Hobby pilots and small aerial-photo crews want a six-rotor drone that they can build and repair themselves, with their own motors, electronics, battery and camera. They need the bare airframe as a kit. It sells online at a low price, and cost weighs heavily. It must travel by parcel without damage and go together with hand tools. A broken arm should be replaceable without stripping the craft.

The frame must also share out battery power to six speed controllers. Battery and camera must shift fore and aft by hand to balance the craft, then stay put. Pilots land on grass and on smooth floors.

We expect to sell 10,000 kits a year. The maker can call on machining, sheet metal, casting, extrusion, composites, plastics and rubber moulding, printing, circuit-board houses and stock hardware.

| Subject | Target or limit |
|---|---|
| Opposite motor centres | 550 mm |
| Propellers | 254 mm, at least 10 mm between tips |
| Peak thrust | 8.4 N per motor |
| Flying mass | 3 kg, with 0.6 kg battery and 0.3 kg camera |
| Frame mass | 650 g at most |
| Free height under the camera mount | at least 200 mm |
| Standing | stable on a 20° slope |
| Landing | 2 m/s at 3 kg without breakage |
| Battery adjustment | at least 50 mm |
| Hold of battery and camera | 2 g fore and aft |
| Power | 14.8 V; 18 A per controller, 108 A in all, at peak |
| Longest packed piece | 350 mm |
| Climate | -10 to 45 °C, wet grass |
| Motor bases | M3, 16 × 19 and 19 × 25 mm |
| Flight controller | M3 on a 45 mm square |
| Camera gimbals | hang on two 10 mm round bars, 60 mm apart |

---

## What flight and landing ask

Six motors give 6 × 8.4 = 50 N against 29 N of weight. At an arm's root screws, 97 mm from the centre, one motor makes 8.4 × (275 − 97) = 1.5 N·m.

Landing is harsher. If foam and splaying legs give 20 mm, stopping from 2 m/s takes 2²/(2 × 0.02) = 100 m/s². That is 300 N on the craft, 60 N on the battery and 30 N on the camera.

## Layout

| Choice | Taken | Alternative, and why it loses |
|---|---|---|
| Centre | two 1.6 mm plates, 20 mm apart | One plate: 1.5 N·m on the 16 mm of width left beside a cable window (6.8 mm³) gives 220 MPa in bending |
| Arm | ribbed moulding over a carbon rod | Tube arm: needs a separate motor mount and root clamps, six times over |
| Arm core | 4 mm carbon rod | Nylon alone: about 4 mm of bend outside the knee, against 2 mm |
| Legs | two, splayed 18° | Upright on the same seats: skids 127 mm apart, tipping near 14° |
| Payload | battery and camera on shared rails | Fixed battery: cannot balance different cameras |
| Power | bottom plate is the distribution board | Separate board: another piece to mount and wire |

Between two plates the root moment becomes a couple: 1.5 N·m / 21.6 mm = 69 N. The top plate is pushed and the bottom one pulled, both under 5 MPa beside their cable windows.

The plates, arms, legs and skids pack separately. The longest is the 300 mm skid tube.

## An arm that stays stiff when damp

The arm is 24 mm wide at its waist and 6.4 mm deep outside the knee. Its 1.6 mm edges, a spine and zigzag ribs surround the rod. With 120 GPa for carbon and 6 GPa for damp nylon, the rod gives 1.5 N·m² of stiffness and the nylon about 1.3. Peak thrust then bends the 125 mm beyond the knee by 8.4 × 125³ / (3 × 2.8 × 10⁶) = 2.0 mm. Stress in the nylon there is about 7 MPa.

Two posts reach down to the bottom plate. A 12.4 × 9 mm passage between them takes the controller's leads. Beyond the knee the arm rises 7.5°, so the motors lean inward. This costs 1% of lift and, with a hub 30 mm above the pad, 4 mm of tip gap.

## Standing tall and wide

Each leg is a 16 mm carbon tube, 250 mm long, on a 10 mm skid. The skids stand 288 mm apart. A moulded socket holds the leg's top and a moulded tee joins leg and skid. Both are slit collars drawn shut by M2.5 screws: 0.25 N·m / (0.2 × 2.5 mm) = 500 N each. The leg ends on shoulders, so landing force does not rely on friction.

On a slippery floor, 150 N under each leg acts 81 mm outboard of its seat and puts 12 N·m into the bottom plate. In the leg tube that is 12,000 / 166 mm³ = 72 MPa. The pierced plate is the weak link. Before release a cord between the two tees must relieve it, with 150 × 81 / 248 = 49 N for the whole moment; it may cross the camera's view. The legs splay mostly by bending the plate, so a stretch that spares the plate and still leaves the 20 mm of give has yet to be found.

## Balancing by hand

Two 10 mm tubes, 60 mm apart, pass through rubber grommets in four hangers. The camera tray hangs on two more. Each rail has two grommets in the frame and one in the tray, so a push on the tray moves the tray and leaves the rail.

With open rail ends a hard push would take the tray off, and the camera could fall on someone. So a screw crosses each end. Over its head and lock nut it measures 16 mm, too much for the hangers' 12.6 mm eyes. The battery carrier's jaws reach 123 mm from the middle, so the rails are 270 mm long and the screws sit at 127.5 mm. A shove can still shift a rail, but not out of the frame.

The battery plate hangs on two V brackets with sprung jaws, one each side of the front hangers, and moves 60 mm. The tray moves 66 mm. A 0.3 kg camera 100 mm behind the centre balances a 0.6 kg battery 50 mm ahead of it, which is within travel.

Holding 2 g takes 12 N at the battery and 6 N at the camera. So far this rests on friction in the jaws and grommets, which is still to be tested.

## Carrying 108 A

Plus runs in the bottom plate's top copper and minus in its lower copper, each 0.14 mm thick. At 0.12 mΩ a square, an 18 A branch loses 18² × 0.12 mΩ = 0.04 W a square. Near the battery pads, 108 A loses 1.4 W a square. Copper must stay clear of every fastener. Four lobes have cable windows. The side lobes have none, because the leg sockets take that room.

## Making 10,000 kits

The arms number 60,000 a year, and the other mouldings 20,000 to 60,000 of each kind, which repays moulds. Flat pieces are routed and need no forming tool.

| Piece (count) | Material | Process | Demand on the shape |
|---|---|---|---|
| Arm (6) | PA6-GF30 | injection moulded over the rod | draft, thin ribs, saddle marks |
| Leg socket (2), tee (2) | PA6-GF30 | injection moulded with slides | bores and slits open toward the tubes |
| Rail hanger (6) | PA6-GF30 | injection moulded | parts at mid-eye |
| Battery bracket (2) | acetal | injection moulded | even 1.6 mm walls |
| Top plate, bottom plate (1 each) | FR4 | circuit board, drilled and routed | inside corners rounded for a small cutter |
| Tray, battery plate (1 each) | phenolic laminate | drilled and routed | flat |
| Skid sleeve (4) | foam | moulded round pins | drafted grooves |
| Skid cap (4), grommet (6) | EPDM | rubber moulded | can stretch off a pin |

Bought: carbon rods and tubes, with the rails drilled across at both ends, 38 brass inserts, M2.5 screws and lock nuts, and 2.2 mm tapping screws.

## Building and mending it

Rods and inserts go into the arms at the factory. The builder first screws hangers and leg sockets under the bottom plate, while its upper face is open. The arms go under the top plate, where a tab on each lobe sets their angle. The lower deck then closes the frame with twelve screws.

Legs follow, then one rail. The battery carrier clips onto it sideways, and the second rail goes through hangers and jaws. Stop screws close the front ends, the tray slides on, and two more close the rear ends. Their nuts are run up to the tube and no further, since its 1 mm wall can crack when squeezed.

A broken arm comes off with five screws and draws straight outward once its wiring is freed.

## Check against the brief

| Target | Verdict |
|---|---|
| Motor centres | Met: 550 mm |
| Propeller gap | Met: about 17 mm |
| Thrust | To be tested at the arm's cored root; 7 MPa beyond the knee, under 5 MPa in the plates |
| Flying mass and payload | Met in lift: 50 N against 29 N |
| Frame mass | Met: about 570 g, plus at most 50 g of copper (20,000 mm² × 0.28 mm), against 650 g |
| Height under camera mount | Met: 232 mm below the screw heads |
| 20° slope | Met by estimate: about 28°, with the centre of mass 250 mm up |
| 2 m/s landing | Missed on a slippery floor, where the bottom plate may crack, and on any ground at a tray loaded in its middle; the rest on grass, to be tested |
| Battery adjustment | Met: 60 mm |
| 2 g hold | Missed at the battery once its jaws relax; at the camera, to be tested |
| Power | To be tested for heating at 108 A |
| Packed length | Met: 300 mm |
| Parcel without damage | Not shown: packing has yet to be designed and drop-tested |
| Hand tools | Met: 2 mm hex key, cross-head screwdriver, 5 mm spanner, soldering iron |
| Climate | To be tested |
| Motor, controller and gimbal fits | Met: 3.6 mm holes 16, 19 and 25 mm apart; 3.2 mm holes on a 45 mm square; 10 mm rails 60 mm apart |
| Arm replacement | Met: five screws |
| Low price | Not costed: moulds, boards and carbon parts need quotes before release |

I accept these trade-offs, except the first two, which must be cured before release:

- The acetal jaws will relax and lose grip. The battery carrier also needs a hand-tightened clamp on the rails, which the frame's grommets must then hold against 12 + 6 = 18 N. Still to be worked out are a clamp that takes no more than 10 mm of the 60 mm travel, and whether the grommets hold.
- The tray's slots leave narrow webs and borders, which a hard landing with the camera loads to about 80 MPa if the force is spread from rail to rail. Hung from the middle slot, the camera puts 30 × 60 / 4 = 450 N·mm on two 2 mm borders (2.7 mm³): 170 MPa, where phenolic laminate breaks near 100 MPa. The tray needs shorter slots or a thicker sheet; this is to be tested.
- Changing a hanger or socket is awkward unless the lower deck comes off first.
- With tray and battery pushed fully together, the battery plate reaches 3 mm under the tray's edge, so their loads can touch.

The model still lacks the cord between the tees, the battery carrier's clamp and the stronger tray.

design.py (build123d, millimetres) builds the pieces and their assembly, and ends with product, the parts list, where each made piece names the folder of its shop programs. Its other words: bodies: what moves as one, the first standing still; joins: how the copies of a body hold; joints: a tree, each at 0 in the pose drawn; holds_by: the pair that keeps a setting, or hand, or load; flexible: thin and springy; stops: copies that meet at the end of a range; order: each copy with the way it comes from, and how far; show: about six seconds of the product at work; carries: the load of its use; yearly: how many are made in a year; spec: the ratings, loads, sizes and flows of such a product; tools: tool points with their payload. Part 1 of 2:

FILE: design.py
"""Hexacopter frame kit: six truss arms between two circuit-board plates, T legs, and two rails for tray and battery."""

import functools
import math

from build123d import *


def sin(angle):
    return math.sin(math.radians(angle))


def cos(angle):
    return math.cos(math.radians(angle))


def tan(angle):
    return math.tan(math.radians(angle))


SIDES = (1, -1)
ON_FLOOR = (Align.CENTER, Align.CENTER, Align.MIN)
HANGING = (Align.CENTER, Align.CENTER, Align.MAX)
DRAFT, SHUT_OFF_DRAFT, LEAD_IN = 0.75, 5, 0.4

# Fasteners: ISO 4762 M2.5, nylon-insert nuts M2.5, brass inserts M2.5, pan-head and countersunk tapping screws 2.2
SCREW_D, SCREW_HEAD_D, SCREW_HEAD_H, SCREW_KEY = 2.5, 4.5, 2.5, 2
PLATE_SCREW_L, CLAMP_SCREW_L, SCREW_HOLE, SPOT_FACE_D = 6, 12, 2.9, 5.1
NUT_AF, NUT_H, NUT_COLLAR_D, NUT_COLLAR_H, NUT_TRAP_AF = 5, 2.6, 4.7, 1.2, 5.15
INSERT_D, INSERT_L = 3.5, 4  # the hole's size; the knurl, 0.4 larger, melts in and is left off
TAPPING_D, TAPPING_L, TAPPING_HEAD_D, TAPPING_HEAD_H = 2.2, 8, 4.2, 1.8
TAPPING_HOLE, PILOT_D, PILOT_L = 2.7, 1.85, 7.1
SUNK_HEAD_D, COUNTERSINK_D = 4.4, 4.8  # 90 degrees: the head lies 0.2 inside the face that the battery is strapped to

# Arm: x is the radius from the frame's middle, z = 0 the seat under the top plate
ARMS, MOTOR_R = 6, 275
PLATE_T, PLATE_GAP = 1.6, 20
RISE, KNEE_X, KNEE_R, ARM_T, ARM_EDGE = 7.5, 150, 150, 6.4, 0.9
TONGUE_X, TONGUE_HALF, TONGUE_T, TONGUE_CORNER = 61, 4, 4.4, 2
ROOT_X, ROOT_HALF, ROOT_CORNER, SEAT_X = 93, 19.2, 8, 102
POST_X, TOE_X, HEEL_X, GUSSET_X = 91, 92.5, 101, 112
FOOT_HALF, FOOT_RISE, CHANNEL_HALF = 14, 10, 6.2
HEEL_LIP, HEEL_LIP_ROOT, HEEL_LIP_H, HEEL_PLAY = (1.5, 6), 1.9, 1.4, 0.3  # the bottom plate nests between the lips of the six arms
FLARE_X, KNEE_HALF, WAIST_X, WAIST_HALF, NECK_X, NECK_HALF, NECK_BLEND = 104, 12.9, 190, 12, 264.5, 15.2, 16
DISH_X, DISH_HALF, DISH_DEPTH, DISH_R = 254, 13.5, 0.8, 16  # the shallow hollow across the neck
ARM_WALL, RIB, SPINE_HALF, TRUSS_CORNER = 1.6, 1.3, 3.7, 0.7
TRUSS_X, TRUSS_END = 103.2, 253.5
TRUSS = [(99.5, 0), (111.5, 12), (123.5, 0), (135, 12), (146.5, 0), (157.5, 11.5), (166.5, 0), (175.5, 11.5), (185, 0),
         (194.5, 11.5), (204, 0), (213.5, 11.5), (223.5, 0), (233, 12), (243.5, 0), (254, 11)]  # the zigzag rib's nodes
CROSS_RIBS = [x for x, _ in TRUSS[1:5]]
BEAM_T, BEAM_WALL, TOP_HOLE_L, FOOT_HOLE_L = 3, 2.6, 12, 17  # coring of the root
POST_CORE, POST_CORE_AT, POST_CORE_L = (6, 1.7), (100.6, 10.3), 13  # under the top plate
WINDOW_X, WINDOW_TIP_HALF, WINDOW_HALF, WINDOW_CORNER, TONGUE_LEDGE = 70.8, 3.2, 13, 3, 0.6
TOP_SCREWS = [(67, 0), (97, 15.3), (97, -15.3)]
FOOT_SCREWS = [(96.5, 10), (96.5, -10)]
TAB_X, TAB_HALF, TAB_PLAY = 104.8, 2.5, 0.25
PAD_D, PAD_RIM, PAD_RECESS_D, PAD_T, PAD_BORE = 42, 3.2, 36.4, 3.2, 10
SPOKE_W, SPOKE_TURN, SPOKE_CORNER = 7, 45, 1.8
MOTOR_HOLES = [(19, SPOKE_TURN), (16, -SPOKE_TURN), (25, -SPOKE_TURN)]  # spacing and direction: the M3 bases of 22xx and 28xx outrunners
MOTOR_HOLE = 3.6  # upright, and wide enough for an M3 screw that stands square to the leaning pad
ROD_D, ROD_X, ROD_L = 4, 103, 148
SADDLES, SADDLE_W, SADDLE_L, SADDLE_H, STOP_PIN_X, STOP_PIN_D = (110, 131, 210), 1.6, 5, 2.7, 250.8, 2
HOLD_PIN_D = 1.6  # a third saddle at the root, and a pin over each that keeps the rod down in the mould

# Centre plates
TOP_LOBE, TOP_BAY_AT, TOP_BAY_R = 101.7, 111.5, 37
BOTTOM_LOBE, BOTTOM_BAY_AT, BOTTOM_BAY_R = 101, 117, 45
LOBE_CORNER, ROUTER_R = 1.5, 1
CENTRE_WINDOW, STRAP_SLOT = (34, 49), (30, 4.6)
STRAP_AT, TAIL_SLOT_Y, INNER_SLOT_X, OUTER_SLOT_X = 42, 61, 25, 58
SIDE_WINDOW, SIDE_WINDOW_AT, SIDE_WINDOW_TURN = (11, 24.5), (47.5, 36.5), 33
SIDE_SLOT, SIDE_SLOT_AT, SIDE_SLOT_TURN = (24, 5.5), (52, 33), 120
STAR_BORE, STAR_FROM, STAR_TO, STAR_W, STAR_RAYS = 10, 10.5, 26, 3.2, 8
STACK_SQUARE, STACK_Y, STACK_HOLE = 45, 32, 3.2  # takes a flight controller on M3 screws or stand-offs, on the 45 mm square
MAST_Y, MAST_PITCH, DAMPER_AT = 52, 10, 35
BOTTOM_WINDOW_X, BOTTOM_WINDOW_END, BOTTOM_WINDOW_HALF = 69.5, 87, 11
ESC_PAD, ESC_PAD_AT, SIDE_PAD_AT = (6, 5), (76, 13.5), (86, 6)  # solder pads for the speed controllers
BATTERY_PAD, BATTERY_PAD_X = (7, 22), 32.8  # solder pads for the battery's lead
POLE_MARK, ESC_MARK_BACK, BATTERY_MARK_Y = (3, 0.6), 8.5, 18  # length and stroke of the plus or minus sign beside each solder pad
VOLTS, MOTOR_AMPS, THRUST = 14.8, 18, 8.4  # a four-cell pack; peak current and newtons of each rotor

# Landing gear
LEG_D, LEG_L, TUBE_WALL, SPLAY, LEG_X = 16, 250, 1, 18, 63.5
SKID_D, SKID_L = 10, 300
CLAMP_GRIP = 7.2  # from the head of a clamp screw (tightened to 0.25 N m) to its nut; the tip stands two pitches past the nylon ring
CLAMP_PLAY = 0.04  # room in a seat before it is drawn shut
SOCKET_D, SOCKET_L, SOCKET_BLEND = 21.6, 24, 1.2
SOCKET_SEAT, SOCKET_CORE = 4.5, 13  # the shoulder on which the leg stops
FLANGE, FLANGE_T, FLANGE_CORNER, SOCKET_SCREW_AT = (32.6, 35.4), PLATE_SCREW_L - PLATE_T, 4.5, 11.5
SLIT, EAR, EAR_CORNER, PINCH_AT = 1.9, (16.2, 11.4), 1.2, (11.6, 18.5)  # the ears point inward, and their screw lies along the rails
SOCKET_PEG_DRAFT = SPLAY + 4  # the two pegs leave the mould along the leg
TEE_L, TEE_H, TEE_WALL, TEE_WEB, TEE_BOSS_D, TEE_BLEND = 40, 32, 2, 3.5, 9.4, 3
TEE_SEAT, TEE_SHOULDER, TEE_SLIT, TEE_BOSS_BLEND = 6.5, 2, 1.3, 1
TEE_SKID_SCREW, TEE_SKID_BOSS_L = (13.6, 9.5), 11
TEE_LEG_SCREW, TEE_LEG_BOSS_L = (11.6, 26), 14  # close to the tube, in deep bosses, so that the collar is pulled and not bent
SLEEVE_D, SLEEVE_BORE, SLEEVE_L, SLEEVE_BANDS, GROOVE_W, GROOVE_DEPTH = 21, 9.4, 96, 6, 3, 1.8
GROOVE_DRAFT, SLEEVE_ROUND = 15, 1  # moulded flanks and ends
CAP_D, CAP_L, CAP_BORE, CAP_END, CAP_ROUND = 12.6, 14.5, 9.6, 1.5, 2.5

# Rails: the usual gimbal rails, 10 mm tubes 60 mm apart
RAIL_D, RAIL_L, RAIL_X = 10, 270, 30
RAIL_STOP_Y, STOP_SCREW_L = RAIL_L / 2 - 7.5, 16  # a screw and lock nut across each rail end keep the tray on
HANGER_Y, HANGER_H, HANGER_T, HANGER_R, HANGER_HALF, HANGER_PITCH = 50, 11.5, 5.5, 8.8, 10, 7.4
PEG_D, PEG_H, PEG_HOLE = 3.7, 1.4, 4
GROMMET_HOLE, GROMMET_BORE, GROMMET_D, GROMMET_PANEL, GROMMET_L, GROMMET_PLAY = 12.6, 9.6, 15, 3, 6, 0.2
GROMMET_FLUTES_D, GROMMET_RIBS, GROMMET_RIB_W = 10.3, 6, 1.3  # only the ribs grip the rail, so that a hand can slide it
RAIL_LEAD_IN = 0.7  # at both mouths of the grommets and the jaws
SHEET_T = 2
TRAY_Y, TRAY, TRAY_CORNER, TRAY_EAR, TRAY_BLEND = 100, (42.6, 50), 4, (81.6, 13), 3
TRAY_SLOT, TRAY_SLOT_PITCH = (46, 4.4), 16.8
TRAY_VENT, TRAY_VENT_PITCH, TRAY_VENT_ROWS = (9, 4.2), 7.4, 5
CARRIER_Y, BRACKET_Y, BRACKET_DROP, BRACKET_T = -64, 38, 30, 10
BRACKET_HALF, BRACKET_CROOK, BRACKET_BASE, BRACKET_BEND, BRACKET_SCREW_X = 15, 12, 8.2, 4, 10
BRACKET_OUTER, BRACKET_INNER = (1.5, -5.5), (-6.2, 0)  # where the arm's two edges meet the jaw, from the rail's axis
BRACKET_WALL, BRACKET_BOSS_D = 1.6, 5.2
BRACKET_PEG_D, BRACKET_PEG_X, BRACKET_PEG_HOLE = 2, 5, 2.3
# The jaw is drawn free: the rail snaps in between lips 8.8 apart, and springs it open by 0.3
JAW_BORE, JAW_WALL, JAW_THROAT, JAW_FLARE, JAW_REACH = 9.7, 1.6, 3.8, 17, 3.3
BATTERY_PLATE, BATTERY_WAIST, BATTERY_END, BATTERY_TAPER, BATTERY_CORNER = (38.5, 108), 33, 19, 7, 5
BATTERY_SLOT, BATTERY_SLOT_AT = (22, 4), (11.2, 14)  # a pair for each 20 mm strap

# Heights over the floor
LEG_SPAN = SOCKET_SEAT + LEG_L + TEE_SEAT
SKID_X, SKID_Z = LEG_X + LEG_SPAN * sin(SPLAY), SLEEVE_D / 2
BOTTOM_Z = SKID_Z + LEG_SPAN * cos(SPLAY)
TOP_Z = BOTTOM_Z + PLATE_T + PLATE_GAP
RAIL_Z = BOTTOM_Z - HANGER_H


def arm_top(x):
    return PLATE_T + max(x - KNEE_X, 0) * tan(RISE)


def arm_under(x):
    return PLATE_T - ARM_T + (x - KNEE_X) * tan(RISE)


def four(x, y):
    return [(a * x, b * y) for a in SIDES for b in SIDES]


def round_arms(points, arms=range(ARMS)):
    """Points given along one arm, repeated at each of the arms."""
    turns = [360 / ARMS * k for k in arms]
    return [(x * cos(a) - y * sin(a), x * sin(a) + y * cos(a)) for a in turns for x, y in points]


ARM_HEAD = arm_top(MOTOR_R + PAD_D / 2)
ROD_PLACE = Pos(ROD_X, 0, arm_under(ROD_X) + ARM_T / 2) * Rot(0, 90 - RISE, 0)
HANGER_SEATS = four(RAIL_X, HANGER_Y)
HANGER_SCREWS = [(x + s * HANGER_PITCH, y) for x, y in HANGER_SEATS for s in SIDES]
SOCKET_SCREWS = [(s * LEG_X + x, y) for s in SIDES for x, y in four(SOCKET_SCREW_AT, SOCKET_SCREW_AT)]
TRAY_SCREWS = [(a * RAIL_X + b * HANGER_PITCH, 0) for a in SIDES for b in SIDES]
BATTERY_SCREWS = four(BRACKET_SCREW_X, BRACKET_Y)
SOCKET_PEGS = [(0, s * SOCKET_SCREW_AT) for s in SIDES]
STACK_HOLES = four(STACK_SQUARE / 2, STACK_SQUARE / 2) + [(0, s * STACK_Y) for s in SIDES]
SLANTED_ARMS = (1, 2, 4, 5)
SOCKET_TOP = FLANGE[0] / 2 * tan(SPLAY) + 1
PINCH_PLACE = Pos(-PINCH_AT[0], -CLAMP_GRIP / 2, -PINCH_AT[1]) * Rot(90, 0, 90)
TEE_PINCHES = [Pos(s * x, y, CLAMP_GRIP / 2) * Rot(0, 0, 90) for s in SIDES for x, y in (TEE_SKID_SCREW, TEE_LEG_SCREW)]
PLATE_FACE = Plane(origin=(0, 0, 0), x_dir=(cos(SPLAY), 0, -sin(SPLAY)), z_dir=(sin(SPLAY), 0, cos(SPLAY)))  # the plate, seen from the socket


def lobe_window(start, end, half):
    """The three-cornered cable window at an arm's root."""
    with BuildSketch() as window:
        Polygon((start, -WINDOW_TIP_HALF), (end, -half), (end, half), (start, WINDOW_TIP_HALF), align=None)
        fillet(window.vertices().group_by(Axis.X)[-1], WINDOW_CORNER)
        fillet(window.vertices().group_by(Axis.X)[0], 1.5 * ROUTER_R)
    return window.sketch


def arm_side():
    """The edge of the arm from root to pad, on its +y side."""
    with BuildLine() as side:
        inner = TangentArc((WAIST_X, WAIST_HALF), (KNEE_X, KNEE_HALF), tangent=(-1, 0))
        TangentArc(inner @ 1, (FLARE_X, ROOT_HALF), tangent=inner % 1)
        TangentArc((WAIST_X, WAIST_HALF), (NECK_X, NECK_HALF), tangent=(1, 0))
    return side.line


@functools.cache
def arm_plan():
    with BuildSketch() as plan:
        with BuildLine():
            add(arm_side())
            Polyline((FLARE_X, ROOT_HALF), (ROOT_X, ROOT_HALF), (TONGUE_X, TONGUE_HALF), (TONGUE_X, 0), (NECK_X, 0), (NECK_X, NECK_HALF))
        make_face()
        fillet(plan.vertices().filter_by_position(Axis.X, POST_X, SEAT_X), ROOT_CORNER)
        fillet(plan.vertices().group_by(Axis.X)[0].sort_by(Axis.Y)[-1], TONGUE_CORNER)
        mirror(about=Plane.XZ)
        with Locations((MOTOR_R, 0)):
            Circle(PAD_D / 2)
        fillet(plan.vertices().filter_by_position(Axis.X, TRUSS_END, MOTOR_R), NECK_BLEND)
    return plan.sketch


@functools.cache
def truss_windows():
    """The openings on the +y side of the spine, from the root outward."""
    with BuildSketch() as bay:
        add(arm_plan())
        offset(amount=-ARM_WALL, kind=Kind.INTERSECTION)
        with Locations((TRUSS_X, SPINE_HALF)):
            Rectangle(TRUSS_END - TRUSS_X, PAD_D, align=Align.MIN, mode=Mode.INTERSECT)
        for a, b in zip(TRUSS, TRUSS[1:]):
            SlotCenterPoint(((a[0] + b[0]) / 2, (a[1] + b[1]) / 2), b, RIB, mode=Mode.SUBTRACT)
        with Locations(*[(x, 0) for x in CROSS_RIBS]):
            Rectangle(RIB, PAD_D, mode=Mode.SUBTRACT)
    windows = []
    for face in bay.faces().filter_by(lambda f: f.center().X < TRUSS_END - 4).sort_by(Axis.X):
        with BuildSketch() as window:
            add(face)
            offset(amount=-TRUSS_CORNER, kind=Kind.INTERSECTION)
            offset(amount=TRUSS_CORNER)
        windows.append(window.face())
    return windows


@functools.cache
def root_pockets():
    """The blind pockets over the two gussets."""
    lean = (arm_under(GUSSET_X) + PLATE_GAP) / (GUSSET_X - HEEL_X)
    with BuildPart() as pockets:
        with BuildSketch(Plane.XY.offset(PLATE_T)):
            add(max(truss_windows()[:2], key=lambda f: f.center().Y))
        extrude(amount=-PLATE_GAP, taper=DRAFT)
        floor = -PLATE_GAP + ARM_WALL * math.hypot(1, lean)
        split(bisect_by=Plane((HEEL_X, 0, floor), z_dir=(-lean, 0, 1)))
        split(bisect_by=Plane((0, FOOT_HALF - ARM_WALL, -PLATE_GAP), z_dir=(0, -FOOT_RISE, ROOT_HALF - FOOT_HALF)))
        split(bisect_by=Plane((0, CHANNEL_HALF + RIB, arm_under(GUSSET_X)), z_dir=(0, cos(15), sin(15))))
        mirror(about=Plane.XZ)
    return pockets.part


def insert_hole(depth):
    """A seat for a heat-set insert, along -z; past the insert it tapers on, to core the boss."""
    with BuildPart() as hole:
        with BuildSketch(Plane.XZ):
            r, seat = INSERT_D / 2, INSERT_L + 0.2
            Polygon((0, 0), (0, -depth), (r - (depth - seat) * tan(1.5), -depth), (r, -seat), (r, 0), align=None)
        revolve(axis=Axis.Z)
    return hole.part


def neck_dish():
    """A barrel that lies across the arm, and dips into its top at z = 0."""
    axis, clear = DISH_R - DISH_DEPTH, 0.1
    with BuildPart() as dish:
        with BuildSketch(Plane.YZ):
            with BuildLine():
                floor = ThreePointArc((-DISH_HALF, clear), (0, -DISH_DEPTH), (DISH_HALF, clear))
                Polyline(floor @ 1, (DISH_HALF, axis), (-DISH_HALF, axis), floor @ 0)
            make_face()
        revolve(axis=Axis((0, 0, axis), (0, 1, 0)))
    return dish.part


@functools.cache
def arm_top_hollows():
    """All that is cut from the top: pockets, the neck's hollow, insert holes, the notch for the plate's tab, and the marks of the rod's pins."""
    with BuildPart() as hollows:
        add(root_pockets())
        with Locations(Pos(DISH_X, 0, arm_top(DISH_X)) * Rot(0, -RISE, 0)):
            add(neck_dish())
        with Locations(*TOP_SCREWS[1:]):
            add(insert_hole(TOP_HOLE_L))
        with BuildSketch():
            with Locations(*[(POST_CORE_AT[0], s * POST_CORE_AT[1]) for s in SIDES]):
                SlotOverall(*POST_CORE, rotation=90)
        extrude(amount=-POST_CORE_L, taper=DRAFT)
        with Locations(TOP_SCREWS[0]):
            Cylinder(INSERT_D / 2, TONGUE_T, align=HANGING)
        with BuildSketch():
            with Locations((SEAT_X, 0)):
                RectangleRounded(2 * (TAB_X + TAB_PLAY - SEAT_X), 2 * (TAB_HALF + TAB_PLAY), ROUTER_R)
        extrude(amount=PLATE_T, taper=-SHUT_OFF_DRAFT)
        for x in SADDLES:
            low = arm_under(x) + ARM_T / 2
            with BuildSketch(Plane.XY.offset(low)):
                with Locations((x, 0)):
                    Circle(HOLD_PIN_D / 2)
            extrude(amount=arm_top(x + HOLD_PIN_D) - low, taper=-DRAFT)
    return hollows.part


def arm_profile(drop=0):
    """The arm from the side, down past its posts: level, then rising; its top may be set lower by drop."""
    start, end = TONGUE_X - 10, MOTOR_R + PAD_D
    with BuildSketch() as profile:
        Polygon((start, -2 * PLATE_GAP), (end, -2 * PLATE_GAP), (end, arm_top(end) - drop), (KNEE_X, PLATE_T - drop), (start, PLATE_T - drop), align=None)
        fillet(profile.vertices().filter_by_position(Axis.X, KNEE_X - 1, KNEE_X + 1), KNEE_R)
    return profile.sketch


def seat_profile():
    """The step in which the top plate lies."""
    with BuildSketch() as profile:
        Polygon((0, 0), (SEAT_X, 0), (SEAT_X + 2 * PLATE_T * tan(SHUT_OFF_DRAFT), 2 * PLATE_T), (0, 2 * PLATE_T), align=None)
    return profile.sketch


@functools.cache
def make_arm():
    start, end = TONGUE_X - 1, MOTOR_R + PAD_D
    with BuildPart() as arm:
        with BuildSketch(Plane.XY.offset(ARM_HEAD)):
            add(arm_plan())
        extrude(amount=-ARM_HEAD - PLATE_GAP, taper=DRAFT)
        with BuildSketch(Plane.XZ):
            add(arm_profile())
            Polygon((HEEL_X, -PLATE_GAP - 1), (end, -PLATE_GAP - 1), (end, arm_under(end)), (GUSSET_X, arm_under(GUSSET_X)), (HEEL_X, -PLATE_GAP),
                    align=None, mode=Mode.SUBTRACT)
        extrude(amount=PAD_D, both=True, mode=Mode.INTERSECT)
        sides = [e for e in arm.edges() if e.center().X > KNEE_X and abs(e.center().Y) > SPINE_HALF and abs((e % 0.5).Z) < 0.5]
        fillet(sides, ARM_EDGE)
        with BuildSketch(Plane.XZ):
            add(seat_profile())
            Polygon((start, -PLATE_GAP), (TOE_X, -PLATE_GAP), (POST_X, -TONGUE_T), (start, -TONGUE_T), align=None)
        extrude(amount=PAD_D, both=True, mode=Mode.SUBTRACT)
        # Two posts, with the way for the controller's leads between them
        with BuildSketch(Plane.YZ.offset(POST_X - 1)):
            with Locations((0, -PLATE_GAP)):
                Trapezoid(2 * CHANNEL_HALF, PLATE_GAP + arm_under(ROD_X), 88, align=(Align.CENTER, Align.MIN))
            for s in SIDES:
                Polygon(*[(s * FOOT_HALF, -PLATE_GAP), (s * ROOT_HALF, -PLATE_GAP), (s * ROOT_HALF, FOOT_RISE - PLATE_GAP)][::s], align=None)
        extrude(amount=GUSSET_X - POST_X + 1, mode=Mode.SUBTRACT)
        with BuildSketch(Plane.XY.offset(-PLATE_GAP)):
            with Locations((TRUSS_X - BEAM_WALL, 0)):
                Rectangle(TRUSS_X - POST_X, 2 * CHANNEL_HALF - 0.2, align=(Align.MAX, Align.CENTER))
        extrude(amount=PLATE_GAP - BEAM_T, taper=2, mode=Mode.SUBTRACT)
        with BuildSketch(Plane.XY.offset(-PLATE_GAP)):
            add(lobe_window(WINDOW_X, ROOT_X - TONGUE_LEDGE, WINDOW_HALF))
        extrude(amount=PLATE_GAP + 1, taper=DRAFT, mode=Mode.SUBTRACT)
        # A lip behind each foot, round the edge of the bottom plate
        with BuildSketch(Plane.XY.offset(HEEL_LIP_ROOT - PLATE_GAP)):
            with Locations(*[(BOTTOM_LOBE + HEEL_PLAY, y) for _, y in FOOT_SCREWS]):
                Rectangle(*HEEL_LIP, align=(Align.MIN, Align.CENTER))
        extrude(amount=-HEEL_LIP_ROOT - HEEL_LIP_H, taper=DRAFT)
        chamfer(arm.edges().group_by(Axis.Z)[0].group_by(Axis.X)[0], LEAD_IN)
        # Truss
        pocket = max(truss_windows()[:2], key=lambda f: f.center().Y)
        for window in truss_windows():
            if window is not pocket:
                reach = window.bounding_box()
                low = -PLATE_GAP if reach.min.X < GUSSET_X else arm_under(reach.min.X) - 0.5
                with BuildSketch(Plane.XY.offset(low)):
                    add(window)
                    mirror(about=Plane.XZ)
                extrude(amount=arm_top(reach.max.X) + 0.5 - low, taper=DRAFT, mode=Mode.SUBTRACT)
        add(arm_top_hollows(), mode=Mode.SUBTRACT)
        with Locations(*[Pos(x, y, -PLATE_GAP) * Rot(180, 0, 0) for x, y in FOOT_SCREWS]):
            add(insert_hole(FOOT_HOLE_L), mode=Mode.SUBTRACT)
        # Motor pad: a rim, four spokes, and a recess for the heads of the motor screws
        low = arm_under(MOTOR_R - PAD_D / 2)
        with BuildPart(mode=Mode.SUBTRACT):
            with BuildSketch(Plane.XY.offset(low)):
                with Locations((MOTOR_R, 0)):
                    Circle(PAD_RECESS_D / 2)
            extrude(amount=2 * ARM_T, taper=1)
            split(bisect_by=Plane((MOTOR_R, 0, arm_top(MOTOR_R) - PAD_T), z_dir=(-sin(RISE), 0, cos(RISE))), keep=Keep.BOTTOM)
        with BuildSketch(Plane.XY.offset(low)) as spokes:
            with Locations((MOTOR_R, 0)):
                Circle(PAD_D / 2 - PAD_RIM)
                for turn in (SPOKE_TURN, -SPOKE_TURN):
                    Rectangle(PAD_D, SPOKE_W, rotation=turn, mode=Mode.SUBTRACT)
            fillet(spokes.vertices(), SPOKE_CORNER)
            with Locations((MOTOR_R, 0)):
                Circle(PAD_BORE / 2)
        extrude(amount=ARM_HEAD - low, taper=DRAFT, mode=Mode.SUBTRACT)
        for spacing, turn in MOTOR_HOLES:
            with Locations(*[(MOTOR_R + s * spacing / 2 * cos(turn) * cos(RISE), s * spacing / 2 * sin(turn), low) for s in SIDES]):
                Cylinder(MOTOR_HOLE / 2, ARM_HEAD - low, align=ON_FLOOR, mode=Mode.SUBTRACT)
        # The rod's room, and the marks of the saddles and the stop pin that carry it in the mould
        with Locations(ROD_PLACE):
            Cylinder(ROD_D / 2, ROD_L, align=ON_FLOOR, mode=Mode.SUBTRACT)
        with Locations(*[(x, 0, arm_under(x) + SADDLE_H) for x in SADDLES]):
            Box(SADDLE_W, SADDLE_L, ARM_T, align=HANGING, mode=Mode.SUBTRACT)
        with Locations((STOP_PIN_X, 0, arm_under(STOP_PIN_X) + SADDLE_H)):
            Cylinder(STOP_PIN_D / 2, ARM_T, align=HANGING, mode=Mode.SUBTRACT)
    return arm.part


def plate_outline(lobe, bay_at, bay_r):
    """Six lobes with a round bay between each two."""
    with BuildSketch() as outline:
        RegularPolygon(lobe, ARMS, major_radius=False, rotation=180 / ARMS)
        with PolarLocations(bay_at, ARMS, start_angle=180 / ARMS):
            Circle(bay_r, mode=Mode.SUBTRACT)
        fillet(outline.vertices(), LOBE_CORNER)
    return outline.sketch


def top_plate_holes():
    mast = [(k * MAST_PITCH, s * MAST_Y) for k in (-1, 0, 1) for s in SIDES]
    return [(SCREW_HOLE, round_arms(TOP_SCREWS)), (STACK_HOLE, mast + STACK_HOLES + four(DAMPER_AT, DAMPER_AT)),
            (TAPPING_HOLE, HANGER_SCREWS), (PEG_HOLE, HANGER_SEATS)]


def bottom_plate_holes():
    mast = [(k * MAST_PITCH, MAST_Y) for k in (-1, 0, 1)]
    pegs = [(s * LEG_X + x, y) for s in SIDES for x, y in SOCKET_PEGS]
    return [(SCREW_HOLE, round_arms(FOOT_SCREWS) + SOCKET_SCREWS), (STACK_HOLE, mast + STACK_HOLES),
            (TAPPING_HOLE, HANGER_SCREWS), (PEG_HOLE, HANGER_SEATS + pegs)]


@functools.cache
def top_plate_shape():
    with BuildSketch() as shape:
        add(plate_outline(TOP_LOBE, TOP_BAY_AT, TOP_BAY_R))
        with PolarLocations(TOP_LOBE, ARMS):
            RectangleRounded(2 * (TAB_X - TOP_LOBE), 2 * TAB_HALF, 1.5 * ROUTER_R)
        fillet([v for v in shape.vertices() if abs(math.hypot(v.X, v.Y) - math.hypot(TOP_LOBE, TAB_HALF)) < 0.001], ROUTER_R / 2)
        with PolarLocations(0, ARMS):
            add(lobe_window(WINDOW_X, ROOT_X, WINDOW_HALF), mode=Mode.SUBTRACT)
        RectangleRounded(*CENTRE_WINDOW, ROUTER_R, mode=Mode.SUBTRACT)
        with Locations(*[(s * x, 0) for s in SIDES for x in (INNER_SLOT_X, STRAP_AT, OUTER_SLOT_X)]):
            SlotOverall(*STRAP_SLOT, rotation=90, mode=Mode.SUBTRACT)
        with Locations(*[(0, y) for y in (-STRAP_AT, STRAP_AT, TAIL_SLOT_Y)]):
            SlotOverall(*STRAP_SLOT, mode=Mode.SUBTRACT)
        for x, y in four(*SIDE_WINDOW_AT):
            with Locations((x, y)):
                RectangleRounded(*SIDE_WINDOW, ROUTER_R, rotation=math.copysign(SIDE_WINDOW_TURN, x * y), mode=Mode.SUBTRACT)
    return shape.sketch


@functools.cache
def bottom_plate_shape():
    with BuildSketch() as shape:
        add(plate_outline(BOTTOM_LOBE, BOTTOM_BAY_AT, BOTTOM_BAY_R))
        for k in SLANTED_ARMS:
            add(lobe_window(BOTTOM_WINDOW_X, BOTTOM_WINDOW_END, BOTTOM_WINDOW_HALF), rotation=360 / ARMS * k, mode=Mode.SUBTRACT)
        Circle(STAR_BORE / 2, mode=Mode.SUBTRACT)
        with PolarLocations((STAR_FROM + STAR_TO) / 2, STAR_RAYS):
            SlotOverall(STAR_TO - STAR_FROM, STAR_W, mode=Mode.SUBTRACT)
        with PolarLocations(STRAP_AT, 4):
            SlotOverall(*STRAP_SLOT, rotation=90, mode=Mode.SUBTRACT)
        for x, y in four(*SIDE_SLOT_AT):
            with Locations((x, y)):
                SlotOverall(*SIDE_SLOT, rotation=math.copysign(SIDE_SLOT_TURN, x * y), mode=Mode.SUBTRACT)
    return shape.sketch


def drilled_plate(shape, holes, thickness):
    with BuildPart() as plate:
        extrude(shape, amount=thickness, dir=(0, 0, 1))
        for d, points in holes:
            with Locations(*points):
                Hole(d / 2)
    return plate.part


def make_top_plate():
    return drilled_plate(top_plate_shape(), top_plate_holes(), PLATE_T)


def make_bottom_plate():
    return drilled_plate(bottom_plate_shape(), bottom_plate_holes(), PLATE_T)


def pinch_hole(width):
    """Room for a clamp screw through lugs of that width, along -z from the head's seat at z = 0, and for its nut at the far end."""
    sink = (width - CLAMP_GRIP) / 2
    with BuildPart() as hole:
        Cylinder(SCREW_HOLE / 2, CLAMP_GRIP, align=HANGING)
        with BuildSketch():
            Circle(SPOT_FACE_D / 2)
        extrude(amount=sink, taper=-DRAFT)
        with BuildSketch(Plane.XY.offset(-CLAMP_GRIP)):
            RegularPolygon(NUT_TRAP_AF / 2, 6, major_radius=False)
        extrude(amount=-sink, taper=-DRAFT)
    return hole.part


@functools.cache
def socket_leg_room():
    """The leg's seat and the slit, which both open toward the leg."""
    bore = (LEG_D + CLAMP_PLAY) / 2
    with BuildPart() as room:
        with BuildSketch(Plane.XZ):
            Polygon((0, SOCKET_TOP), (0, -SOCKET_L), (bore + LEAD_IN, -SOCKET_L), (bore, LEAD_IN - SOCKET_L), (bore, -SOCKET_SEAT),
                    (SOCKET_CORE / 2, -SOCKET_SEAT), (SOCKET_CORE / 2 - (SOCKET_TOP + SOCKET_SEAT) * tan(1), SOCKET_TOP), align=None)
        revolve(axis=Axis.Z)
        with BuildSketch(Plane.YZ):
            with Locations((0, -SOCKET_L)):
                Trapezoid(SLIT, SOCKET_L + SOCKET_TOP, 90 - DRAFT, align=(Align.CENTER, Align.MIN))
        extrude(amount=-EAR[0] - 1)
    return room.part


@functools.cache
def make_leg_socket():
    """A slit collar on a slanted flange. z is the leg's axis; the origin is where it meets the bottom plate."""
    underside = PLATE_FACE.offset(-FLANGE_T)
    with BuildPart() as socket:
        with BuildSketch(Plane.XY.offset(SOCKET_TOP)):
            RectangleRounded(*FLANGE, FLANGE_CORNER)
        extrude(amount=-SOCKET_L, taper=1)
        split(bisect_by=underside)
        with BuildSketch(Plane.XY.offset(SOCKET_TOP)):
            Circle(SOCKET_D / 2)
        extrude(amount=-SOCKET_L - SOCKET_TOP, taper=1)
        fillet(socket.faces().filter_by(underside)[0].inner_wires()[0].edges(), SOCKET_BLEND)
        with BuildSketch(Plane.XY.offset(SOCKET_TOP)):
            RectangleRounded(*EAR, EAR_CORNER, align=(Align.MAX, Align.CENTER))
        extrude(amount=-SOCKET_L - SOCKET_TOP, taper=1)
        split(bisect_by=PLATE_FACE, keep=Keep.BOTTOM)
        add(socket_leg_room(), mode=Mode.SUBTRACT)
        with Locations(PINCH_PLACE):
            add(pinch_hole(EAR[1]), mode=Mode.SUBTRACT)
        with BuildSketch(PLATE_FACE):
            with Locations(*SOCKET_PEGS):
                Circle(PEG_D / 2)
        extrude(amount=PEG_H, taper=SOCKET_PEG_DRAFT)
        with Locations(PLATE_FACE):
            with Locations(*four(SOCKET_SCREW_AT, SOCKET_SCREW_AT)):
                Cylinder(INSERT_D / 2, FLANGE_T, align=HANGING, mode=Mode.SUBTRACT)
    return socket.part


@functools.cache
def tee_leg_room():
    """The leg's seat and the slit, which both open toward the leg."""
    leg = (LEG_D + CLAMP_PLAY) / 2
    with BuildPart() as room:
        with BuildSketch():
            Polygon((0, 0), (leg - 2 * TEE_SHOULDER, 0), (leg - TEE_SHOULDER, TEE_SEAT), (leg, TEE_SEAT), (leg, TEE_H - LEAD_IN),
                    (leg + LEAD_IN, TEE_H), (0, TEE_H), align=None)
        revolve(axis=Axis.Y)
        with BuildSketch(Plane.YZ):
            mouth = TEE_SLIT / 2 + TEE_H * tan(DRAFT)
            Polygon((0, -TEE_SLIT / 2), (TEE_H, -mouth), (TEE_H, mouth), (0, TEE_SLIT / 2), align=None)
        extrude(amount=TEE_L / 2, both=True)
    return room.part


@functools.cache
def make_tee():
    """x is the skid's axis, y the leg's. Four screws draw the slit shut on both tubes."""
    skid, leg = (SKID_D + CLAMP_PLAY) / 2, (LEG_D + CLAMP_PLAY) / 2
    (low_x, low), (high_x, high) = TEE_SKID_SCREW, TEE_LEG_SCREW
    with BuildPart() as tee:
        with BuildSketch() as collar:
            Polygon((0, 0), (skid + 1, 0), (leg + TEE_WALL, TEE_SEAT - TEE_WALL), (leg + TEE_WALL, TEE_H), (0, TEE_H), align=None)
            fillet(collar.vertices().group_by(Axis.X)[-1].sort_by(Axis.Y)[0], TEE_BLEND)
        revolve(axis=Axis.Y)
        with BuildSketch():
            with Locations((0, high)):
                SlotCenterToCenter(2 * high_x, TEE_BOSS_D)
        extrude(amount=TEE_LEG_BOSS_L / 2, both=True, taper=1.5)
        fillet(tee.edges(Select.NEW), TEE_BOSS_BLEND)
        with BuildSketch():
            with Locations((0, low)):
                SlotCenterToCenter(2 * low_x, TEE_BOSS_D)
        extrude(amount=TEE_SKID_BOSS_L / 2, both=True, taper=1.5)
        with BuildSketch():
            foot = TEE_L / 2 - 1
            Polygon((-foot, 0), (foot, 0), (foot, low), (high_x, high), (-high_x, high), (-foot, low), align=None)
        extrude(amount=TEE_WEB, both=True, taper=2)
        Cylinder(skid + TEE_WALL, TEE_L, rotation=(0, 90, 0))
        with BuildSketch():
            Polygon((-TEE_L / 2, 0), (TEE_L / 2, 0), (TEE_L / 2, skid + LEAD_IN), (TEE_L / 2 - LEAD_IN, skid), (LEAD_IN - TEE_L / 2, skid),
                    (-TEE_L / 2, skid + LEAD_IN), align=None)
        revolve(axis=Axis.X, mode=Mode.SUBTRACT)
        add(tee_leg_room(), mode=Mode.SUBTRACT)
        with Locations(*TEE_PINCHES):
            add(pinch_hole(TEE_LEG_BOSS_L), mode=Mode.SUBTRACT)
    return tee.part


def make_skid_sleeve():
    with BuildPart() as sleeve:
        with BuildSketch(Plane.XZ) as wall:
            with Locations((SLEEVE_BORE / 2, 0)):
                Rectangle((SLEEVE_D - SLEEVE_BORE) / 2, SLEEVE_L, align=Align.MIN)
            fillet(wall.vertices().group_by(Axis.X)[-1], SLEEVE_ROUND)
            chamfer(wall.vertices().group_by(Axis.X)[0], LEAD_IN)
            with Locations(*[(SLEEVE_D / 2, SLEEVE_L * k / SLEEVE_BANDS) for k in range(1, SLEEVE_BANDS)]):
                Trapezoid(GROOVE_W, GROOVE_DEPTH, 90 - GROOVE_DRAFT, rotation=90, align=(Align.CENTER, Align.MIN), mode=Mode.SUBTRACT)
        revolve(axis=Axis.Z)
    return sleeve.part


def make_skid_cap():
    with BuildPart() as cap:
        Cylinder(CAP_D / 2, CAP_L, align=ON_FLOOR)
        fillet(cap.edges().sort_by(Axis.Z)[-1], CAP_ROUND)
        Cylinder(CAP_BORE / 2, CAP_L - CAP_END, align=ON_FLOOR, mode=Mode.SUBTRACT)
        chamfer(cap.edges().group_by(Axis.Z)[0].sort_by(SortBy.RADIUS)[0], LEAD_IN)
    return cap.part


@functools.cache
def make_rail_hanger():
    """z is the rail's axis; the foot, with its peg and two pilot holes, is at +y."""
    with BuildPart() as hanger:
        with BuildSketch():
            Circle(HANGER_R)
            Polygon((-HANGER_R, 0), (HANGER_R, 0), (HANGER_HALF, HANGER_H - PILOT_L), (HANGER_HALF, HANGER_H), (-HANGER_HALF, HANGER_H),
                    (-HANGER_HALF, HANGER_H - PILOT_L), align=None)
        extrude(amount=HANGER_T / 2, both=True)
        with Locations((0, 0, HANGER_T / 2), Pos(0, 0, -HANGER_T / 2) * Rot(180, 0, 0)):
            CounterBoreHole(GROMMET_HOLE / 2, GROMMET_D / 2 + GROMMET_PLAY, (HANGER_T - GROMMET_PANEL) / 2)
        with Locations(Pos(0, HANGER_H) * Rot(-90, 0, 0)):
            Cylinder(PEG_D / 2, PEG_H, align=ON_FLOOR)
            with Locations((HANGER_PITCH, 0), (-HANGER_PITCH, 0)):
                Hole(PILOT_D / 2, PILOT_L)
        chamfer(hanger.edges().group_by(Axis.Y)[-1], LEAD_IN)
    return hanger.part


@functools.cache
def make_battery_bracket():
    """A V with a sprung jaw at each tip; z runs along the rails, and the battery plate lies on y = 0."""
    heel, crook = (BRACKET_HALF, 0), (BRACKET_CROOK, BRACKET_BASE)
    outer, inner = ((RAIL_X + x, BRACKET_DROP + y) for x, y in (BRACKET_OUTER, BRACKET_INNER))
    lip = JAW_THROAT + JAW_REACH * tan(JAW_FLARE)
    jaws = [Pos(s * RAIL_X, BRACKET_DROP) * Rot(0, 0, 90 - 90 * s) for s in SIDES]
    screws = [Pos(s * BRACKET_SCREW_X, 0) * Rot(90, 0, 0) for s in SIDES]
    with BuildSketch() as vee:
        Polygon((0, 0), heel, outer, inner, crook, (0, BRACKET_BASE), align=None)
        fillet(vee.vertices().sort_by_distance(crook)[0], BRACKET_BEND)
        mirror(about=Plane.YZ)
    with BuildSketch() as recess:
        add(vee.sketch)
        offset(amount=-BRACKET_WALL, kind=Kind.INTERSECTION)
        with Locations(*jaws):
            Circle(JAW_BORE / 2 + JAW_WALL, mode=Mode.SUBTRACT)
        fillet(recess.vertices().filter_by_position(Axis.Y, 2 * BRACKET_BASE, BRACKET_DROP), 0.5)
    with BuildPart() as bracket:
        with BuildSketch():
            add(vee.sketch)
            Rectangle(2 * BRACKET_HALF, 1, align=(Align.CENTER, Align.MAX))
        extrude(amount=BRACKET_T / 2, taper=DRAFT)
        with BuildSketch():
            with Locations(*jaws):
                Circle(JAW_BORE / 2 + JAW_WALL)
        extrude(amount=BRACKET_T / 2, taper=DRAFT)
        with Locations(*[Pos(0, 0, BRACKET_T / 2) * jaw for jaw in jaws]):
            CounterSinkHole(JAW_BORE / 2, JAW_BORE / 2 + RAIL_LEAD_IN, counter_sink_angle=60)
        with BuildSketch(Plane.XY.offset(BRACKET_T / 2)):
            with Locations(*jaws):
                Polygon((0, -JAW_THROAT), (JAW_REACH, -lip), (JAW_REACH, -RAIL_D), (RAIL_D, 0), (JAW_REACH, RAIL_D), (JAW_REACH, lip), (0, JAW_THROAT), align=None)
        extrude(amount=-BRACKET_T / 2 - 1, taper=DRAFT, mode=Mode.SUBTRACT)
        with BuildSketch(Plane.XY.offset(BRACKET_T / 2)):
            add(recess.sketch)
        extrude(amount=(BRACKET_WALL - BRACKET_T) / 2, taper=1.5, mode=Mode.SUBTRACT)
        mirror(about=Plane.XY)
        split(bisect_by=Plane.XZ, keep=Keep.BOTTOM)
        with Locations(*screws):
            Cylinder(BRACKET_BOSS_D / 2, BRACKET_BASE - BRACKET_WALL / 4, align=HANGING)
            Hole(PILOT_D / 2, PILOT_L)
        with Locations(*[Pos(s * BRACKET_PEG_X, 0) * Rot(90, 0, 0) for s in SIDES]):
            Cylinder(BRACKET_PEG_D / 2, PEG_H, align=ON_FLOOR)
        chamfer(bracket.edges().group_by(Axis.Y)[0], LEAD_IN)
    return bracket.part


@functools.cache
def tray_shape():
    with BuildSketch() as shape:
        RectangleRounded(*TRAY, TRAY_CORNER)
        RectangleRounded(*TRAY_EAR, TRAY_CORNER)
        fillet([v for v in shape.vertices() if abs(abs(v.X) - TRAY[0] / 2) + abs(abs(v.Y) - TRAY_EAR[1] / 2) < 0.001], TRAY_BLEND)
        with GridLocations(TRAY_SLOT_PITCH, 0, 3, 1):
            SlotOverall(*TRAY_SLOT, rotation=90, mode=Mode.SUBTRACT)
        with GridLocations(TRAY_SLOT_PITCH, TRAY_VENT_PITCH, 2, TRAY_VENT_ROWS):
            SlotOverall(*TRAY_VENT, mode=Mode.SUBTRACT)
    return shape.sketch


def tray_holes():
    return [(TAPPING_HOLE, TRAY_SCREWS), (PEG_HOLE, [(s * RAIL_X, 0) for s in SIDES])]


def make_tray():
    return drilled_plate(tray_shape(), tray_holes(), SHEET_T)


@functools.cache
def battery_plate_shape():
    half, end, waist = BATTERY_PLATE[0] / 2, BATTERY_PLATE[1] / 2, BATTERY_WAIST / 2
    edge = [(half, end), (half, end - BATTERY_END), (waist, end - BATTERY_END - BATTERY_TAPER)]
    side = [(x, -y) for x, y in edge] + edge[::-1]
    with BuildSketch() as shape:
        Polygon(*side, *[(-x, -y) for x, y in side], align=None)
        fillet(shape.vertices(), BATTERY_CORNER)
        with Locations(*four(*BATTERY_SLOT_AT)):
            SlotOverall(*BATTERY_SLOT, rotation=90, mode=Mode.SUBTRACT)
    return shape.sketch


def battery_plate_holes():
    return [(TAPPING_HOLE, BATTERY_SCREWS), (BRACKET_PEG_HOLE, four(BRACKET_PEG_X, BRACKET_Y))]


def make_battery_plate():
    """The battery lies on the countersunk face, z = SHEET_T, which is turned downward."""
    with BuildPart() as plate:
        add(drilled_plate(battery_plate_shape(), battery_plate_holes(), SHEET_T))
        with Locations(*[(x, y, SHEET_T) for x, y in BATTERY_SCREWS]):
            CounterSinkHole(TAPPING_HOLE / 2, COUNTERSINK_D / 2, counter_sink_angle=90)
    return plate.part


def carbon_tube(d, length):
    with BuildPart() as tube:
        Cylinder(d / 2, length)
        chamfer(tube.edges().filter_by(GeomType.CIRCLE), 0.3)
        Hole(d / 2 - TUBE_WALL)
    return tube.part


def make_leg_tube():
    return carbon_tube(LEG_D, LEG_L)


def make_skid_tube():
    return carbon_tube(SKID_D, SKID_L)


def make_rail():
    """Drilled across near both ends for the stop screws."""
    with BuildPart() as rail:
        add(carbon_tube(RAIL_D, RAIL_L))
        with Locations(*[(0, 0, s * RAIL_STOP_Y) for s in SIDES]):
            Cylinder(SCREW_HOLE / 2, RAIL_D + 1, rotation=(90, 0, 0), mode=Mode.SUBTRACT)
    return rail.part


def make_arm_rod():
    with BuildPart() as rod:
        Cylinder(ROD_D / 2, ROD_L, align=ON_FLOOR)
    return rod.part


def grommet_bore():
    """Fluted, with a ramp to the ribs at each mouth."""
    r, end, land = GROMMET_BORE / 2, GROMMET_L / 2, GROMMET_L / 2 - RAIL_LEAD_IN / tan(30)
    with BuildPart() as bore:
        with BuildSketch(Plane.XZ):
            Polygon((0, -end), (r + RAIL_LEAD_IN, -end), (r, -land), (r, land), (r + RAIL_LEAD_IN, end), (0, end), align=None)
        revolve(axis=Axis.Z)
        with BuildSketch():
            Circle(GROMMET_FLUTES_D / 2)
            with PolarLocations(r, GROMMET_RIBS):
                Rectangle(r / 2, GROMMET_RIB_W, mode=Mode.SUBTRACT)
        extrude(amount=end, both=True)
    return bore.part


def make_grommet():
    with BuildPart() as grommet:
        Cylinder(GROMMET_D / 2, GROMMET_L)
        fillet(grommet.edges().filter_by(GeomType.CIRCLE), 0.8)
        with BuildSketch():
            Circle(GROMMET_D)
            Circle(GROMMET_HOLE / 2, mode=Mode.SUBTRACT)
        extrude(amount=GROMMET_PANEL / 2, both=True, mode=Mode.SUBTRACT)
        add(grommet_bore(), mode=Mode.SUBTRACT)
    return grommet.part


def make_insert():
    with BuildPart() as insert:
        Cylinder(INSERT_D / 2, INSERT_L, align=HANGING)
        Hole(SCREW_D / 2)
    return insert.part


def cap_screw(length):
    with BuildPart() as screw:
        Cylinder(SCREW_HEAD_D / 2, SCREW_HEAD_H, align=ON_FLOOR)
        Cylinder(SCREW_D / 2, length, align=HANGING)
        chamfer([screw.edges().sort_by(Axis.Z)[k] for k in (0, -1)], 0.25)
        with BuildSketch(Plane.XY.offset(SCREW_HEAD_H)):
            RegularPolygon(SCREW_KEY / 2, 6, major_radius=False)
        extrude(amount=-1.4, mode=Mode.SUBTRACT)
    return screw.part


def make_plate_screw():
    return cap_screw(PLATE_SCREW_L)


def make_clamp_screw():
    return cap_screw(CLAMP_SCREW_L)


def make_stop_screw():
    return cap_screw(STOP_SCREW_L)


def make_clamp_nut():
    with BuildPart() as nut:
        with BuildSketch():
            RegularPolygon(NUT_AF / 2, 6, major_radius=False)
        extrude(amount=NUT_H)
        Cylinder(NUT_COLLAR_D / 2, NUT_H + NUT_COLLAR_H, align=ON_FLOOR)
        fillet(nut.edges().sort_by(Axis.Z)[-1], 0.4)
        Hole(SCREW_D / 2)
    return nut.part


def cross_recess():
    with BuildPart() as recess:
        with BuildSketch():
            Rectangle(2, 0.5)
            Rectangle(0.5, 2)
        extrude(amount=-1)
    return recess.part


def make_tapping_screw():
    with BuildPart() as screw:
        with BuildSketch(Plane.XZ):
            Polygon((0, -TAPPING_L), (0.2, -TAPPING_L), (TAPPING_D / 2, 0.8 * TAPPING_D - TAPPING_L), (TAPPING_D / 2, 0), (TAPPING_HEAD_D / 2, 0),
                    (TAPPING_HEAD_D / 2, TAPPING_HEAD_H), (0, TAPPING_HEAD_H), align=None)
        revolve(axis=Axis.Z)
        fillet(screw.edges().sort_by(Axis.Z)[-1], 0.8)
        with Locations((0, 0, TAPPING_HEAD_H)):
            add(cross_recess(), mode=Mode.SUBTRACT)
    return screw.part


def make_countersunk_screw():
    with BuildPart() as screw:
        with BuildSketch(Plane.XZ):
            Polygon((0, -TAPPING_L), (0.2, -TAPPING_L), (TAPPING_D / 2, 0.8 * TAPPING_D - TAPPING_L), (TAPPING_D / 2, (TAPPING_D - SUNK_HEAD_D) / 2),
                    (SUNK_HEAD_D / 2, 0), (0, 0), align=None)
        revolve(axis=Axis.Z)
        add(cross_recess(), mode=Mode.SUBTRACT)
    return screw.part

if __name__ == "__main__":
    arm, arm_rod, insert = make_arm(), make_arm_rod(), make_insert()
    leg_socket, leg_tube, tee, skid_tube = make_leg_socket(), make_leg_tube(), make_tee(), make_skid_tube()
    skid_sleeve, skid_cap, rail, rail_hanger, grommet = make_skid_sleeve(), make_skid_cap(), make_rail(), make_rail_hanger(), make_grommet()
    battery_bracket, countersunk_screw, stop_screw = make_battery_bracket(), make_countersunk_screw(), make_stop_screw()
    plate_screw, clamp_screw, clamp_nut, tapping_screw = make_plate_screw(), make_clamp_screw(), make_clamp_nut(), make_tapping_screw()

    over, upright = Rot(180, 0, 0), Rot(90, 0, 0)
    arms = [Rot(0, 0, 360 / ARMS * k) * Pos(0, 0, TOP_Z) for k in range(ARMS)]
    seats = [a * Pos(x, y) for a in arms for x, y in TOP_SCREWS]
    seats += [a * Pos(x, y, -PLATE_GAP) * over for a in arms for x, y in FOOT_SCREWS]
    legs = [Rot(0, 0, turn) * Pos(LEG_X, 0, BOTTOM_Z) * Rot(0, -SPLAY, 0) for turn in (0, 180)]
    seats += [leg * PLATE_FACE.location * Pos(x, y) for leg in legs for x, y in four(SOCKET_SCREW_AT, SOCKET_SCREW_AT)]
    tees = [leg * Pos(0, 0, -LEG_SPAN) * Rot(0, 0, -90) * upright for leg in legs]
    pinches = [leg * PINCH_PLACE for leg in legs]
    pinches += [place * pinch for place in tees for pinch in TEE_PINCHES]
    skid_ends = [Pos(a * SKID_X, 0, SKID_Z) * Rot(-90 * b, 0, 0) * Pos(0, 0, SKID_L / 2 + CAP_END - CAP_L) for a in SIDES for b in SIDES]
    eyes = [Pos(x, y, RAIL_Z) * upright for x, y in HANGER_SEATS] + [Pos(s * RAIL_X, TRAY_Y, RAIL_Z) * Rot(-90, 0, 0) for s in SIDES]
    rail_stops = [Pos(x, y, RAIL_Z - RAIL_D / 2) * over for x, y in four(RAIL_X, RAIL_STOP_Y)]
    tray_at = Pos(0, TRAY_Y, RAIL_Z - HANGER_H - SHEET_T)
    battery_at = Pos(0, CARRIER_Y, RAIL_Z - BRACKET_DROP - SHEET_T)

    assembly = Compound(children=[
        Pos(0, 0, BOTTOM_Z) * make_bottom_plate(),  # Bottom plate-1
        Pos(0, 0, TOP_Z) * make_top_plate(),  # Top plate-1
        *[place * arm for place in arms],  # Arm
        *[place * ROD_PLACE * arm_rod for place in arms],  # Arm rod
        *[place * insert for place in seats],  # Insert
        *[place * Pos(0, 0, PLATE_T) * plate_screw for place in seats],  # Plate screw, thread lock
        *[place * leg_socket for place in legs],  # Leg socket
        *[place * Pos(0, 0, -SOCKET_SEAT - LEG_L / 2) * leg_tube for place in legs],  # Leg tube
        *[place * tee for place in tees],  # Tee
        *[place * clamp_screw for place in pinches],  # Clamp screw
        *[place * Pos(0, 0, -CLAMP_GRIP) * over * clamp_nut for place in pinches],  # Clamp nut
        *[Pos(s * SKID_X, 0, SKID_Z) * upright * skid_tube for s in SIDES],  # Skid tube
        *[place * Pos(0, 0, -SLEEVE_L) * skid_sleeve for place in skid_ends],  # Skid sleeve
        *[place * skid_cap for place in skid_ends],  # Skid cap
        *[place * stop_screw for place in rail_stops],  # Stop screw
        *[place * Pos(0, 0, -RAIL_D) * over * clamp_nut for place in rail_stops],  # Clamp nut
        *[Pos(s * RAIL_X, 0, RAIL_Z) * upright * rail for s in SIDES],  # Rail
        *[place * rail_hanger for place in eyes],  # Rail hanger
        *[place * grommet for place in eyes],  # Grommet
        tray_at * make_tray(),  # Tray-1
        *[battery_at * Pos(0, s * BRACKET_Y, SHEET_T) * upright * battery_bracket for s in SIDES],  # Battery bracket
        battery_at * Pos(0, 0, SHEET_T) * over * make_battery_plate(),  # Battery plate-1
        *[Pos(x, y, BOTTOM_Z + PLATE_T) * tapping_screw for x, y in HANGER_SCREWS],  # Tapping screw
        *[tray_at * Pos(x, y) * over * tapping_screw for x, y in TRAY_SCREWS],  # Tapping screw
        *[battery_at * Pos(x, y, (COUNTERSINK_D - SUNK_HEAD_D) / 2) * over * countersunk_screw for x, y in BATTERY_SCREWS],  # Countersunk screw
    ])


def copies(piece, first, last=None):
    return [f"{piece}-{k}" for k in range(first, (last or first) + 1)]


def put(names, way=None, travel=None):
    return {"put": names, "from": list(way), "travel": travel} if way else {"put": names}


def arm_steps(k):
    """The rod is moulded in; three inserts are set from above and two from below."""
    return {"group": f"arm {k + 1}", "steps": [
        put([f"Arm rod-{k + 1}"]),
        put([f"Arm-{k + 1}"], UP, 30),
        put(copies("Insert", 3 * k + 1, 3 * k + 3), UP, 15),
        put(copies("Insert", 2 * k + 19, 2 * k + 20), DOWN, 15)]}


def hanger_steps(k):
    return {"group": f"hanger {k}", "steps": [put([f"Rail hanger-{k}"]), put([f"Grommet-{k}"], TAIL, 15)]}


def socket_steps(k):
    return {"group": f"socket {k + 1}", "steps": [
        put([f"Leg socket-{k + 1}"]),
        put(copies("Insert", 4 * k + 31, 4 * k + 34), UP, 15),
        put([f"Clamp nut-{k + 1}"], (TAIL, NOSE)[k], 8)]}


def leg_steps(k):
    s = SIDES[k]
    out, inward = (s * cos(SPLAY), 0, sin(SPLAY)), (-s * cos(SPLAY), 0, -sin(SPLAY))
    return {"group": f"leg {k + 1}", "steps": [
        put([f"Tee-{k + 1}"]),
        put(copies("Clamp nut", 4 * k + 3, 4 * k + 6), out, 15),
        put([f"Skid tube-{k + 1}"], TAIL, SKID_L / 2 + TEE_L),
        put([f"Leg tube-{k + 1}"], (-s * sin(SPLAY), 0, cos(SPLAY)), 40),
        put(copies("Clamp screw", 4 * k + 3, 4 * k + 6), inward, 20),
        put([f"Skid sleeve-{2 * k + 1}"], TAIL, 120),
        put([f"Skid sleeve-{2 * k + 2}"], NOSE, 120),
        put([f"Skid cap-{2 * k + 1}"], TAIL, 25),
        put([f"Skid cap-{2 * k + 2}"], NOSE, 25)]}


def stop_steps(k):
    return [put([f"Stop screw-{k}"], DOWN, 20), put([f"Clamp nut-{k + 10}"], UP, 10)]


UP, DOWN, TAIL, NOSE = (0, 0, 1), (0, 0, -1), (0, 1, 0), (0, -1, 0)
NYLON = {"material": "PA6-GF30", "finish": "black plastic"}
CARBON = {"material": "carbon fibre", "finish": "#26262a plastic"}  # the tubes are bought ground, 0.05 under size at most
STAINLESS = {"material": "stainless steel 304", "finish": "stainless steel"}
LAMINATE = {"material": "phenolic laminate", "finish": "black plastic"}
TRAY_TRAVEL = (HANGER_Y + GROMMET_L - TRAY_Y, RAIL_STOP_Y - NUT_AF / 2 - GROMMET_L / 2 - TRAY_Y)
JAW_ROOM = (BRACKET_T + GROMMET_L) / 2
CARRIER_TRAVEL = (JAW_ROOM - HANGER_Y - CARRIER_Y - BRACKET_Y, BRACKET_Y - JAW_ROOM - HANGER_Y - CARRIER_Y)

product = {
    "name": "Hexacopter frame kit",
    "yearly": 10000,
    "pieces": {
        "Bottom plate": {"folder": "bottom_plate", "material": "FR4", "finish": "#1c1c20 plastic"},
        "Top plate": {"folder": "top_plate", "material": "FR4", "finish": "#1c1c20 plastic"},
        "Arm": {"folder": "arm", **NYLON},
        "Leg socket": {"folder": "leg_socket", **NYLON},
        "Tee": {"folder": "tee", **NYLON},
        "Rail hanger": {"folder": "rail_hanger", **NYLON},
        "Battery bracket": {"folder": "battery_bracket", "material": "acetal (POM)", "finish": "black plastic",
                            "flexible": True},  # a clip with 1.6 mm walls, of which only the two jaws spring
        "Tray": {"folder": "tray", **LAMINATE},
        "Battery plate": {"folder": "battery_plate", **LAMINATE},
        "Skid sleeve": {"folder": "skid_sleeve", "material": "foam", "finish": "#2e2e30 foam"},
        "Skid cap": {"folder": "skid_cap", "material": "rubber EPDM", "finish": "black rubber"},
        "Grommet": {"folder": "grommet", "material": "rubber EPDM", "finish": "black rubber"},
        "Arm rod": {"bought": f"pultruded carbon fibre rod {ROD_D} x {ROD_L}", **CARBON, "grams": 2.8},
        "Leg tube": {"bought": "3K carbon fibre tube 16 x 14 x 250", **CARBON, "grams": 18},
        "Skid tube": {"bought": "3K carbon fibre tube 10 x 8 x 300", **CARBON, "grams": 13},
        "Rail": {"bought": "3K carbon fibre tube 10 x 8 x 270, drilled across at both ends", **CARBON, "grams": 12},
        "Insert": {"bought": "INSERT M2.5x4"},
        "Plate screw, thread lock": {"bought": "ISO4762 M2.5x6", "finish": "stainless steel"},
        "Clamp screw": {"bought": "ISO4762 M2.5x12", "finish": "stainless steel"},
        "Stop screw": {"bought": "ISO4762 M2.5x16", "finish": "stainless steel"},
        "Clamp nut": {"bought": "nylon-insert lock nut M2.5, 3.8 high, DIN 985 type", **STAINLESS, "grams": 0.35,
                      "threads": [{"male": False, "d": SCREW_D, "pitch": 0.45, "from": [0, 0, 0], "to": [0, 0, NUT_H + NUT_COLLAR_H]}]},
        "Tapping screw": {"bought": "TAPPING 2.2x8", "finish": "stainless steel"},
        "Countersunk screw": {"bought": "countersunk tapping screw 2.2x8, DIN 7982 type", **STAINLESS, "grams": 0.25,
                              "threads": [{"male": True, "d": TAPPING_D, "pitch": -0.8, "from": [0, 0, (TAPPING_D - SUNK_HEAD_D) / 2], "to": [0, 0, -TAPPING_L]}]},
    },
    "bodies": {
        "frame": ["Bottom plate-1"],
        "tray": ["Tray-1", *copies("Rail hanger", 5, 6), *copies("Grommet", 5, 6), *copies("Tapping screw", 9, 12)],
        "battery carrier": ["Battery plate-1", *copies("Battery bracket", 1, 2), *copies("Countersunk screw", 1, 4)],
    },
    "joins": [
        *[[f"Arm-{k}", f"Arm rod-{k}", "overmould"] for k in range(1, ARMS + 1)],
        # The knurled inserts are set hot, not pressed cold
        *[[f"Insert-{k + 1}", f"Arm-{k // 3 + 1}", "press"] for k in range(3 * ARMS)],
        *[[f"Insert-{k + 19}", f"Arm-{k // 2 + 1}", "press"] for k in range(2 * ARMS)],
        *[[f"Insert-{k + 31}", f"Leg socket-{k // 4 + 1}", "press"] for k in range(8)],
        *[[f"Leg socket-{k}", f"Leg tube-{k}", "clamp"] for k in (1, 2)],
        *[[f"Tee-{k}", f"{tube}-{k}", "clamp"] for k in (1, 2) for tube in ("Leg tube", "Skid tube")],
        *[[f"{soft}-{k + 1}", f"Skid tube-{k // 2 + 1}", "press"] for k in range(4) for soft in ("Skid sleeve", "Skid cap")],
        *[[f"Grommet-{k}", f"Rail hanger-{k}", "snap"] for k in range(1, 7)],
        # Only the squeezed grommets hold the rails, which a firm hand can push along, but not out past the stop screws
        *[[f"Rail-{k // 2 + 1}", f"Grommet-{k + 1}", "press"] for k in range(4)],
    ],
    "joints": [
        {"name": "tray slide", "type": "slide", "on": "frame", "moves": "tray", "at": [RAIL_X, TRAY_Y, RAIL_Z], "axis": TAIL,
         "range": TRAY_TRAVEL, "holds_by": ["Grommet-5", "Rail-1"]},
        {"name": "battery slide", "type": "slide", "on": "frame", "moves": "battery carrier", "at": [RAIL_X, CARRIER_Y, RAIL_Z], "axis": TAIL,
         "range": CARRIER_TRAVEL, "holds_by": ["Battery bracket-1", "Rail-1"]},
    ],
